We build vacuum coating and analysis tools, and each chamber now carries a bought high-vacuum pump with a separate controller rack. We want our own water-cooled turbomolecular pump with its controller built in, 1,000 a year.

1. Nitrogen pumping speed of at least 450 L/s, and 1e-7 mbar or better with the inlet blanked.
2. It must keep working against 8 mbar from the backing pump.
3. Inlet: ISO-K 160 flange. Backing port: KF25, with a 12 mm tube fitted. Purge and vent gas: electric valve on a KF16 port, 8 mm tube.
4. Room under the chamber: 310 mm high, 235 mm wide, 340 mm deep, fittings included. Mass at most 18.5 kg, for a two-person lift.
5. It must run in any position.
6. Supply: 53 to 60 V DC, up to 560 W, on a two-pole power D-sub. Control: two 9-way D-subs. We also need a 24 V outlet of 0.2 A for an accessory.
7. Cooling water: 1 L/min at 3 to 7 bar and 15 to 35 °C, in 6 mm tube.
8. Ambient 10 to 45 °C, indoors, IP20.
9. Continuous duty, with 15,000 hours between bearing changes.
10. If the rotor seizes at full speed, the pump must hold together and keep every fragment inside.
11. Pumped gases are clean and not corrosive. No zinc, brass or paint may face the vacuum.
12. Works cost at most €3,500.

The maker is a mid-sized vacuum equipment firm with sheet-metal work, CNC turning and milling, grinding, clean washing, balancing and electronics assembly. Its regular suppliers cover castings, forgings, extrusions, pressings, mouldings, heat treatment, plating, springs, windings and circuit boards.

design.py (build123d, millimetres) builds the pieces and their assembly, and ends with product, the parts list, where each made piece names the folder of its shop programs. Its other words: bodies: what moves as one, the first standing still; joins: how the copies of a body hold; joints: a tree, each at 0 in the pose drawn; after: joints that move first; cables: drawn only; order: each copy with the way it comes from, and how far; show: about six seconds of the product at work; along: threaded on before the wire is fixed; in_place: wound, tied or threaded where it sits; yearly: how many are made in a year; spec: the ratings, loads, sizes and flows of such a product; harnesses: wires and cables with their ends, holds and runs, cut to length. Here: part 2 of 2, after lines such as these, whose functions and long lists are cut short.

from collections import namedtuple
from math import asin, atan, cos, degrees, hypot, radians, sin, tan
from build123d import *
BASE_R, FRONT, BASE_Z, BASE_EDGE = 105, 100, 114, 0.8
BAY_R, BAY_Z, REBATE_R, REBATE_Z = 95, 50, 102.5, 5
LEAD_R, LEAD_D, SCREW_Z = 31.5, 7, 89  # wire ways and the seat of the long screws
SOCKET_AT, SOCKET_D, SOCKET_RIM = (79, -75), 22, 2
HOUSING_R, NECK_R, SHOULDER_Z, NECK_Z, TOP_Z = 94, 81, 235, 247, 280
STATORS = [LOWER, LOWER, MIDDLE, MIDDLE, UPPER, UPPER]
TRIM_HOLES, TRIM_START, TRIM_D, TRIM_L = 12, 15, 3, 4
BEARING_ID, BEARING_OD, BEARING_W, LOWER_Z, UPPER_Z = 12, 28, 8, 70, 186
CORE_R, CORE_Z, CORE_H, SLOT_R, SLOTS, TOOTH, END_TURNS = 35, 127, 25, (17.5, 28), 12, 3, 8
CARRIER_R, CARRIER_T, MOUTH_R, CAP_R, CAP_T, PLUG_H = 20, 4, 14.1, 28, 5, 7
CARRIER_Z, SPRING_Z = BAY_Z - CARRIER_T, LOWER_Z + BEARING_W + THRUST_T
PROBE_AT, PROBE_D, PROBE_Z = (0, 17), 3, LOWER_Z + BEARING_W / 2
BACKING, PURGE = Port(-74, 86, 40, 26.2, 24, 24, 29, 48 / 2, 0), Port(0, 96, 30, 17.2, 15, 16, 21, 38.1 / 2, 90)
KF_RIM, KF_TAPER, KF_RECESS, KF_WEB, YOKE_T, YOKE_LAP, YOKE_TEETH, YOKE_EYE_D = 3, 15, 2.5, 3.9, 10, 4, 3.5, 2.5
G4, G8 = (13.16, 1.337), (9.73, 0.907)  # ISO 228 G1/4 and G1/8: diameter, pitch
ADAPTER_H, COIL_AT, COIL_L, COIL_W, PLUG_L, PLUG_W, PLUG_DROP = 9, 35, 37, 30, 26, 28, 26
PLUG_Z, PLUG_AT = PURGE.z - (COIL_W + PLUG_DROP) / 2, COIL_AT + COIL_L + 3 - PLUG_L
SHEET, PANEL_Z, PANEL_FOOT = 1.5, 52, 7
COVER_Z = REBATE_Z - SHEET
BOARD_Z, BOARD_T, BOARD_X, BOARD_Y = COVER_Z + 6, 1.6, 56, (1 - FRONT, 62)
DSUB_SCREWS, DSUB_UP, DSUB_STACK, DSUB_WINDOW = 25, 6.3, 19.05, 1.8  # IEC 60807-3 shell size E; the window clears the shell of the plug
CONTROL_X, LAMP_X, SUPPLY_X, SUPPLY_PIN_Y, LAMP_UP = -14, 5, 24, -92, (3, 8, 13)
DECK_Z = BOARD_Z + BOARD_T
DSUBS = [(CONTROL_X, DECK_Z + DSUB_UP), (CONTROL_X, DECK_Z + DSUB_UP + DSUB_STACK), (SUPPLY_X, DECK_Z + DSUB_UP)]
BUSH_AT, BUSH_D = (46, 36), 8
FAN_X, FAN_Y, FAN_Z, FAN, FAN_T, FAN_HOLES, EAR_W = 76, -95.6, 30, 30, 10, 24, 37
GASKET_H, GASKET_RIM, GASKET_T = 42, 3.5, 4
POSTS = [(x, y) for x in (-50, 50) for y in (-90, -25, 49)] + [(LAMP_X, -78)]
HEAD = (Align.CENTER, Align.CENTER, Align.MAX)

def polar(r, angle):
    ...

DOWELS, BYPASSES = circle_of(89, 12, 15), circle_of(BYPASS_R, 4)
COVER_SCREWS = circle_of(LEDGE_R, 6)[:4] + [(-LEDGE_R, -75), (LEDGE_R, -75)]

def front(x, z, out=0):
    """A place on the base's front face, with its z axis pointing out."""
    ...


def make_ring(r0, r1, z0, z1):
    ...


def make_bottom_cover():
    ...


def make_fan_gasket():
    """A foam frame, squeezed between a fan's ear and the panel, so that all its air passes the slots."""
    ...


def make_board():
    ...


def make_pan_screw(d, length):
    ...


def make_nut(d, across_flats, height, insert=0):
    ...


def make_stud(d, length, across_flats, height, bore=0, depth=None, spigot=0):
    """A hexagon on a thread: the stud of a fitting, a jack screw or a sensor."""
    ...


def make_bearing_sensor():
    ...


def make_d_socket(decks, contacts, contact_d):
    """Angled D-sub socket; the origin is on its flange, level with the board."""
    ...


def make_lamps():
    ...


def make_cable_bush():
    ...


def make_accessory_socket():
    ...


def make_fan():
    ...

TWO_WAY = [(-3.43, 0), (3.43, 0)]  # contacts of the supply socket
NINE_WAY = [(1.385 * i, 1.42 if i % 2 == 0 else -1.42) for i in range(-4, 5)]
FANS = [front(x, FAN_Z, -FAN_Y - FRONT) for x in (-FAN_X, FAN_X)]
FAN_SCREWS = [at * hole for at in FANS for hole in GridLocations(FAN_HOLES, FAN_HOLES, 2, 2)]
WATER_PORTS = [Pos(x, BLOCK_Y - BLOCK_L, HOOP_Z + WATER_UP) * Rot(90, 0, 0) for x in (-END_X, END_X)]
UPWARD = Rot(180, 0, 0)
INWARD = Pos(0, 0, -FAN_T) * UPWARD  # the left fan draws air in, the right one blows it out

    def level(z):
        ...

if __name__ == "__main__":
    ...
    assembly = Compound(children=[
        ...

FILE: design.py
        *[Pos(*at, COVER_Z) * UPWARD * make_pan_screw(3, 8) for at in COVER_SCREWS],  # Case screw
        level(COVER_Z) * make_bottom_cover(),  # Bottom cover-1
        *[Pos(*at, COVER_Z) * make_ring(1.5, 2.1, 0, BOARD_Z - COVER_Z) for at in POSTS],  # Standoff
        level(BOARD_Z) * make_board(),  # Board-1
        *[Pos(*at, DECK_Z) * make_pan_screw(3, 6) for at in POSTS],  # Board screw
        front(CONTROL_X, DECK_Z) * make_d_socket(2, NINE_WAY, 1.1),  # Control socket-1
        front(SUPPLY_X, DECK_Z) * make_d_socket(1, TWO_WAY, 3.7),  # Supply socket-1
        front(LAMP_X, DECK_Z) * make_lamps(),  # Lamps-1
        *[front(x + side * DSUB_SCREWS / 2, z, SHEET) * make_stud(2.84, 6, 4.75, 4.8, 2.84, 4) for x, z in DSUBS for side in (-1, 1)],  # Jack screw
        front(*BUSH_AT) * make_cable_bush(),  # Cable bush-1
        *[at * make_fan() for at in (FANS[0] * INWARD, FANS[1])],  # Fan
        *[at * level(SHEET) * make_pan_screw(3, 16) for at in FAN_SCREWS],  # Fan screw
        *[at * INWARD * make_nut(3, 5.5, 2.4, insert=1.6) for at in FAN_SCREWS],  # Fan nut
        *[front(x, FAN_Z + (EAR_W - GASKET_H) / 2, SHEET - FAN_Y - FRONT) * make_fan_gasket() for x in (-FAN_X, FAN_X)],  # Fan gasket
        Pos(*SOCKET_AT, BASE_Z - SOCKET_RIM) * make_accessory_socket(),  # Accessory socket-1
        Pos(*PROBE_AT, CARRIER_Z - CAP_T) * UPWARD * make_bearing_sensor(),  # Bearing sensor-1
        Pos(-LEAD_R, 0, CORE_Z - END_TURNS) * Cylinder(1.75, 4, align=HEAD),  # Motor sensor-1
    ])


def copies(name, last, first=1):
    return [f"{name}-{i}" for i in range(first, last + 1)]


def made(material, finish, *names):
    return {name: {"folder": name.lower().replace(" ", "_"), "material": material, "finish": finish} for name in names}


def unit(name, material, finish, grams, *threads):
    return {"bought": name, "material": material, "finish": finish, "grams": grams, "threads": list(threads)}


def thread(d, pitch, z0, z1, male=True, at=(0, 0)):
    return {"male": male, "d": d, "pitch": pitch, "from": [*at, z0], "to": [*at, z1]}


def put(names, way=None, travel=0):
    step = {"put": [names] if isinstance(names, str) else names}
    return {**step, "from": way, "travel": travel} if way else step


def stack_steps():
    """From the bottom up: two stator halves from the sides, then the spacer over them."""
    for i, name in enumerate(["Lower", "Lower", "Middle", "Middle", "Upper", "Upper"]):
        for half in (0, 1):
            yield put(f"{name} stator-{2 * (i % 2) + half + 1}", [*map(round, polar(1, 90 * i + 180 * half)), 0], 90)
        yield put(f"{name} spacer-{i % 2 + 1}" if i < len(STATORS) - 1 else "Top spacer-1", UP, 100)


def leads(copy, at, out, run, ref, nets, wire, amps, after="Housing screw-6", aside=0):
    """A harness from a unit to the board, long enough to plug in before the bay is shut. Silicone holds it in the mouth of its wire way."""
    return {"name": f"{copy} leads", "after": after, "runs": [["unit", *run, "board"]],
            "ends": {"unit": {"on": copy, "by": "lead", "at": at, "out": out},
                     "board": {"board": "Board-1", "ref": ref, "fitted_in_place": True, "keyed": "wire colour and label"}},
            "holds": {"way": {"by": "glue", "on": "Base-1", "at": [at[0] + aside, at[1], BAY_Z + 5], "along": DOWN}} if "way" in run else {},
            "wires": [[net, f"unit.{i}", f"board.{i}", f"{wire} {colour}", amps] for i, (net, colour) in enumerate(nets.items(), 1)]}


SUPPLY_24V = {"+24V": "red", "GND": "black"}
UP, DOWN, OUT, BACK, LEFT, RIGHT = [0, 0, 1], [0, 0, -1], [0, -1, 0], [0, 1, 0], [-1, 0, 0], [1, 0, 0]
VALVE = "purge and vent solenoid valve KF16, normally closed, 36 sccm"  # one way for both jobs, with no fast vent
BEARING = "hybrid ball bearing 6001-2Z P4 C4, ceramic balls, PEEK cage, vacuum grease, 70,000 rpm"
ELBOW_6, ELBOW_12, FITTING_8 = "push-in elbow G1/8 for 6 mm tube", "push-in 45 degree elbow G1/4 for 12 mm tube", "push-in fitting G1/8 female for 8 mm tube"

product = {
    "name": "Turbomolecular pump with built-in converter",
    "yearly": 1000,
    "pieces": {
        **made("aluminium 6061-T6", "aluminium", "Base", "Housing", "Lower spacer", "Middle spacer", "Upper spacer", "Top spacer", "Drag stator", "Tower",
               "Bottom cap", "Block stay"),
        **made("aluminium 7075-T6", "aluminium", "Rotor"),
        **made("stainless steel 304", "stainless steel", "Bearing cup", "Bearing carrier", "Thrust ring", "Preload spring", "Backing adapter",
               "Backing yoke", "Purge yoke"),
        **made("stainless steel 420", "stainless steel", "Shaft", "Motor quill"),
        **made("titanium grade 5", "titanium", "Magnet sleeve"),
        **made("PEEK", "#b9a98c plastic", "Can"),
        **made("electrical steel NO20", "steel", "Motor core"),
        **made("copper winding", "copper", "Motor winding"),
        **made("copper", "copper", "Cooling coil"),
        **made("brass C360", "nickel", "Inlet block", "Outlet block"),
        **made("aluminium 5052-H32", "black paint", "Panel"),
        **made("aluminium 5052-H32", "aluminium", "Lower stator", "Middle stator", "Upper stator", "Bottom cover"),
        **made("foam", "black rubber", "Fan gasket"),
        **made("FR4", "green plastic", "Board"),
        **{name: {"bought": size, "finish": "stainless steel"} for name, size in {
            "Housing screw": "ISO4762 M5x35", "Tower screw": "ISO4762 M4x30", "Cap screw": "ISO4762 M3x16", "Clamp screw": "ISO4762 M3x20",
            "Yoke screw": "ISO4762 M4x20", "Case screw": "ISO7045 M3x8", "Board screw": "ISO7045 M3x6", "Fan screw": "ISO7045 M3x16", "Fan nut": "ISO10511 M3",
            "Plug screw": "ISO7045 M3x25", "Standoff": "STANDOFF M3x6", "Shaft nut": "ISO4035 M10x0.75", "Rotor nut": "ISO4032 M10", "Rotor washer": "ISO7089 M10",
            "Stay screw": "ISO4762 M4x16"}.items()},
        **{name: {"bought": f"ORING {size}", "material": "rubber FKM"} for name, size in {
            "Housing seal": "164x2.5", "Stack ring": "152x2.5", "Tower seal": "87x2.5", "Can seal": "40x2", "Spindle seal": "30x2",
            "Carrier seal": "36x2", "Cap seal": "25x2", "Damping ring": "31.5x1.5", "Cushion ring": "28x2", "Backing seal": "28x5", "Purge seal": "18x5"}.items()},
        "Bearing inner ring": unit(BEARING, "stainless steel 440C", "stainless steel", 6),
        "Bearing outer ring": unit(BEARING, "stainless steel 440C", "stainless steel", 14),
        "Dowel": unit("hardened dowel pin ISO 8734 6x20, martensitic stainless", "stainless steel 420", "stainless steel", 4.4),
        "Balance screw": unit("vented set screw M3x4", "stainless steel 304", "stainless steel", 0.15, thread(TRIM_D, 0.5, 0, -TRIM_L)),
        "Motor magnet": unit("two-pole ring magnet SmCo 23x16x29, ground to h6", "magnet SmCo", "steel", 52),
        "Backing centring ring": unit("centring ring KF25", "stainless steel 304", "stainless steel", 8),
        "Purge centring ring": unit("centring ring KF16", "stainless steel 304", "stainless steel", 4),
        "Water stud": unit(ELBOW_6, "brass", "nickel", 6, thread(*G8, 0, -6)),
        "Water elbow": unit(ELBOW_6, "PBT", "white plastic", 3),
        "Backing stud": unit(ELBOW_12, "stainless steel 304", "stainless steel", 13, thread(*G4, 0, -6.5)),
        "Backing elbow": unit(ELBOW_12, "PBT", "white plastic", 11),
        "Valve body": unit(VALVE, "stainless steel 304", "stainless steel", 120, thread(*G8, COIL_AT + COIL_L - KF_WEB, COIL_AT + COIL_L - KF_WEB + 7)),
        "Valve coil": unit("solenoid coil 24 V 8 W", "PA6", "black plastic", 110, {"male": False, "d": 3, "pitch": 0.5, **{
            end: [0, deep - COIL_W / 2, PLUG_AT + PLUG_L / 2 - COIL_AT] for end, deep in (("from", 0), ("to", 7))}}),
        "Valve plug": unit("valve plug EN 175301-803 form A", "PA6", "black plastic", 20),
        "Purge fitting": unit(FITTING_8, "brass", "nickel", 24, thread(*G8, 0, 9, male=False)),
        "Release collar": unit(FITTING_8, "acetal (POM)", "white plastic", 1),
        "Control socket": unit("stacked angled D-sub socket, 2 x 9-way", "PBT", "black plastic", 22, *[
            thread(2.84, 0.635, 0, -6, False, (side * DSUB_SCREWS / 2, DSUB_UP + up)) for side in (-1, 1) for up in (0, DSUB_STACK)]),
        "Supply socket": unit("angled power D-sub socket 2W2, 20 A", "PBT", "black plastic", 12, *[
            thread(2.84, 0.635, 0, -6, False, (side * DSUB_SCREWS / 2, DSUB_UP)) for side in (-1, 1)]),
        "Jack screw": unit("D-sub jack screw 4-40 UNC", "brass", "nickel", 1, thread(2.84, 0.635, 0, -6)),
        "Lamps": unit("three-level LED indicator 3 mm, red, yellow and green, 2 V 5 mA", "PA6", "dark grey plastic", 1),
        "Cable bush": unit("strain relief grommet for 4 mm cable", "rubber", "black rubber", 1),
        "Fan": unit("fan 30x30x10 24 V 1.2 W", "PBT", "black plastic", 8),
        "Accessory socket": unit("two-pole panel socket M16, 24 V 2 A, with leads", "PA6", "black plastic", 6, thread(16, 1.5, 0, -10)),
        "Bearing sensor": unit("screw-in thermistor NTC 10k M4, stem 3 x 33, with leads", "stainless steel 304", "stainless steel", 3, thread(4, 0.7, 0, 0.5 - CAP_T)),
        "Motor sensor": unit("bead thermistor NTC 10k, with leads", "epoxy", "black plastic", 0.2),
    },
    "bodies": {"frame": ["Base-1"],
               "rotor": ["Rotor-1", "Shaft-1", "Motor magnet-1", "Magnet sleeve-1", "Motor quill-1", "Shaft nut-1", "Rotor washer-1", "Rotor nut-1",
                         *copies("Bearing inner ring", 2), *copies("Balance screw", 4)]},
    "joins": [["Rotor-1", "Shaft-1", "press"], ["Motor magnet-1", "Motor quill-1", "glue"], ["Magnet sleeve-1", "Motor magnet-1", "press"],
              # Low-outgassing thread lock
              ["Shaft nut-1", "Shaft-1", "glue"], ["Rotor nut-1", "Shaft-1", "glue"], *[[screw, "Rotor-1", "glue"] for screw in copies("Balance screw", 4)],
              # Winding and sensor are held by the impregnating resin
              ["Motor core-1", "Tower-1", "press"], ["Motor winding-1", "Motor core-1", "glue"], ["Motor sensor-1", "Motor winding-1", "glue"],
              ["Inlet block-1", "Cooling coil-1", "solder"], ["Outlet block-1", "Cooling coil-1", "solder"], ["Cooling coil-1", "Housing-1", "glue"],
              *[[pin, "Base-1", "press"] for pin in copies("Dowel", len(DOWELS))],
              *[[gasket, "Bottom cover-1", "glue"] for gasket in copies("Fan gasket", 2)],
              *[[f"{port} elbow-{i}", f"{port} stud-{i}", "press"] for port, i in (("Water", 1), ("Water", 2), ("Backing", 1))],
              *[[post, "Bottom cover-1", "press"] for post in copies("Standoff", len(POSTS))],
              *[[part, "Board-1", "solder"] for part in ("Control socket-1", "Supply socket-1", "Lamps-1")]],
    "joints": [{"name": "spin", "type": "hinge", "on": "frame", "moves": "rotor", "at": [0, 0, UPPER_Z], "axis": DOWN}],
    "order": [
        put("Base-1"), put(copies("Dowel", len(DOWELS)), UP, 20), put("Accessory socket-1", UP, 20), put(["Housing seal-1", "Tower seal-1"], UP, 10),
        {"group": "can", "steps": [put("Can-1"), put("Can seal-1", DOWN, 10)]}, put("@can", UP, 20),
        {"group": "wound core", "steps": [put("Motor core-1"), {"put": ["Motor winding-1"], "in_place": "wound"}, put("Motor sensor-1", DOWN, 10)]},
        # The core drops into the tower at 120 C
        {"group": "tower", "steps": [put("Tower-1"), put("Spindle seal-1", DOWN, 65), put("@wound core", DOWN, 55)]},
        put("@tower", UP, 70), put(copies("Tower screw", 4), DOWN, 125), put("Cushion ring-1", UP, 25),
        {"group": "carrier", "steps": [put("Bearing carrier-1"), put("Carrier seal-1", UP, 20)]}, put("@carrier", DOWN, 105),
        {"group": "drag stage", "steps": [put("Drag stator-1"), put("Stack ring-1", DOWN, 10)]}, put("@drag stage", UP, 100),
        {"group": "upper bearing", "steps": [put("Bearing cup-1"), put(copies("Damping ring", 2), DOWN, 15),
                                             put(["Bearing inner ring-2", "Bearing outer ring-2"], UP, 15)]},
        # The sleeve, at 300 C, drops over the loose magnet, which is glued on when cold
        {"group": "magnet", "steps": [put("Motor magnet-1"), put("Magnet sleeve-1", UP, 35)]},
        {"group": "quill", "steps": [put("Motor quill-1"), put("@magnet", DOWN, 80)]},
        # The rotor, at 130 C, drops onto the shaft out of liquid nitrogen, and stays there for life
        {"group": "rotor", "steps": [put("Shaft-1"), put("Rotor-1", UP, 140), put("Rotor washer-1", UP, 30), put("Rotor nut-1", UP, 30),
                                     put("@upper bearing", DOWN, 135), put("@quill", DOWN, 130)]},
        put("@rotor", UP, 145), put("Preload spring-1", DOWN, 100), put("Thrust ring-1", DOWN, 85),
        put(["Bearing inner ring-1", "Bearing outer ring-1"], DOWN, 85), put("Shaft nut-1", DOWN, 75),
        {"group": "cap", "steps": [put("Bottom cap-1"), put("Cap seal-1", UP, 10)]},
        put("@cap", DOWN, 60), put(copies("Cap screw", 3), DOWN, 60), put("Bearing sensor-1", DOWN, 80),
        # All that turns is now balanced as one, on its own bearings under a vacuum hood, to 1 g mm (G2.5): the screws are moved and added as it asks
        *[put(f"Balance screw-{i + 1}", [*polar(1, TRIM_START + 180 * i), 0], 50) for i in range(4)],
        *stack_steps(),
        {"group": "cooler", "steps": [put("Cooling coil-1"), put("Outlet block-1", OUT, 20), put("Inlet block-1", OUT, 20)]},
        # The hoop is sprung open to pass the housing's foot
        {"group": "housing", "steps": [put("Housing-1"), put("@cooler", DOWN, 30), put(copies("Clamp screw", 2), LEFT, 25)]},
        put("@housing", UP, 150), put(copies("Housing screw", 6), DOWN, 130),
        put("Block stay-1", UP, 30), put(copies("Stay screw", 4, 3), RIGHT, 20), put(copies("Stay screw", 2), UP, 20),
        put("Backing centring ring-1", OUT, 10), put("Backing seal-1", OUT, 10), put("Backing adapter-1", OUT, 10),
        put("Backing yoke-1", OUT, 20), put(copies("Yoke screw", 3), OUT, 25), put(["Backing stud-1", "Backing elbow-1"], OUT, 15),
        put("Purge centring ring-1", OUT, 10), put("Purge seal-1", OUT, 10),
        {"group": "valve", "steps": [put("Valve body-1"), {"put": ["Purge yoke-1"], "path": [[0, -10, 0], [0, 0, -40]]}]},
        put("@valve", OUT, 45), put(copies("Yoke screw", 6, 4), OUT, 90), put("Valve coil-1", OUT, 50),
        put(["Purge fitting-1", "Release collar-1"], OUT, 15),
        put(["Water stud-1", "Water elbow-1"], OUT, 15), put(["Water stud-2", "Water elbow-2"], OUT, 15),
        {"group": "board", "steps": [put("Board-1"), put(["Control socket-1", "Supply socket-1", "Lamps-1"], UP, 10)]},
        {"group": "converter", "steps": [put("Bottom cover-1"), put(copies("Standoff", len(POSTS)), DOWN, 10), put(copies("Fan", 2), UP, 40),
                                         put(copies("Fan screw", 8), OUT, 20), put(copies("Fan nut", 8), BACK, 10), put(copies("Fan gasket", 2), OUT, 10),
                                         put("@board", UP, 45), put(copies("Board screw", len(POSTS)), UP, 45),
                                         put("Panel-1", OUT, 15), put(copies("Jack screw", 6), OUT, 15), put("Cable bush-1", OUT, 10)]},
        put("@converter", DOWN, 55), put(copies("Case screw", 10, 5), DOWN, 15), put(copies("Case screw", 4), OUT, 15),
        put("Valve plug-1", DOWN, 15), put("Plug screw-1", DOWN, 32)],
    "harnesses": [
        leads("Motor winding-1", [LEAD_R, 0, CORE_Z - END_TURNS], DOWN, [68, "way", 150, [34, 20, 38], [28, 66, 38], [10, 83, 24]],
              "J4", {"U": "brown", "V": "black", "W": "grey"}, "AWG16 PTFE", 7.5),
        leads("Motor sensor-1", [-LEAD_R, 0, CORE_Z - END_TURNS - 4], DOWN, [62, "way", 120, [-50, -4, 42], [-72, 16, 40], [-56, 33, 36]],
              "J10", {"T_MOTOR": "white", "GND": "black"}, "AWG26 PTFE", 0.01),
        leads("Bearing sensor-1", [*PROBE_AT, CARRIER_Z - CAP_T - 4], DOWN, [125, [-4, 26, 28], [-14, 52, 36], [-34, 46, 40], [-42, 16, 36]],
              "J9", {"T_BEARING": "yellow", "GND": "black"}, "AWG26 PTFE", 0.01),
        leads("Accessory socket-1", [*SOCKET_AT, BASE_Z - SOCKET_RIM - 10], DOWN, [50, "way", 125, [82, -55, 42], [76, -24, 40], [56, -34, 36]],
              "J7", {"AUX": "red", "GND": "black"}, "AWG24", 0.25, aside=5),
        *[leads(fan, [side * (FAN_X - FAN / 2), FAN_Y + 7, FAN_Z + 6], [-side, 0, 0], [45, [side * 54, -78, 38], [side * 51, -65, 34]],
                ref, SUPPLY_24V, "AWG26", 0.05, after="Board screw-7") for fan, side, ref in (("Fan-1", -1, "J5"), ("Fan-2", 1, "J6"))],
        {"name": "Valve", "after": "Cable bush-1",
         "ends": {"valve": {"on": "Valve coil-1", "drawn": "Valve plug-1", "by": "screw", "at": [PURGE.x, 8 - FRONT - PLUG_AT, PLUG_Z], "out": BACK},
                  "board": {"board": "Board-1", "ref": "J8", "fitted_in_place": True}},
         "holds": {"bush": {"by": "Cable bush-1", "at": [BUSH_AT[0], -FRONT - 1, BUSH_AT[1]], "along": BACK}},
         "runs": [["valve", 395, [-4, -126, 66], [-15, -120, 58], [-26, -129, 54], [-27, -145, 66], [-21, -160, 98], [-14, -166, 114], [0, -167, 118],
                   [16, -163, 113], [23, -150, 97], [16, -137, 81], [0, -130, 78], [-15, -128, 86], [-17, -127, 102], [-6, -126, 112],
                   [10, -124, 111], [26, -124, 94], [41, -130, 62], [46, -122, 40], "bush"],
                  ["bush", 110, [44, -70, 38], [46, -35, 44], "board"]],
         "cables": [{"kind": "2x0.25 black cable", "d": 4, "from": "valve", "to": "board",
                     "cores": [["+24V", "1", "1", "brown", 0.33], ["VALVE", "2", "2", "blue", 0.33]]}]}],
    "show": [{"light": True, "seconds": 0.5}, {"move": {"spin": 180}, "seconds": 1.5}, {"move": {"spin": 1800}, "seconds": 4, "steady": True}],
    "spec": {
        "size": [2 * BASE_R, None, TOP_Z], "grams": 16500, "rpm": 48000, "volts": 59, "watts": 500, "ip": 20, "mbar": 1e-8, "range_c": [10, 45],
        "vacuum": ["Housing-1", "Base-1", "Tower-1", "Can-1", "Bearing carrier-1", "Bottom cap-1", "Backing adapter-1"],
        "wetted": ["Cooling coil-1", "Inlet block-1", "Outlet block-1"],
        "mates": [["Housing-1", "ISO-K160 flange", [0, 0, TOP_Z], UP],
                  # Each port has the yoke's three M4 on its circle in place of six M5
                  ["Base-1", "KF25 port", [BACKING.x, -FRONT, BACKING.z], OUT], ["Base-1", "KF16 port", [PURGE.x, -FRONT, PURGE.z], OUT],
                  ["Backing adapter-1", "KF25 flange", [BACKING.x, -FRONT - KF_WEB, BACKING.z], BACK]],
        "loads": [{"in": "Cooling coil-1", "bar": 7}, {"joint": "spin", "newton_metres": 0.1}],
        "flows": [{"of": "water", "bar": 7, "in": list((WATER_PORTS[0] * Pos(0, 15, 15)).position), "out": list((WATER_PORTS[1] * Pos(0, 15, 15)).position), "bore": 3},
                  {"of": "air", "in": [0, 0, TOP_Z - 6], "out": [BACKING.x, -FRONT - 15, BACKING.z]},
                  {"of": "nitrogen", "in": [PURGE.x, -FRONT - COIL_AT - COIL_L - 15, PURGE.z], "out": [BACKING.x, -FRONT - 15, BACKING.z]}]},
}
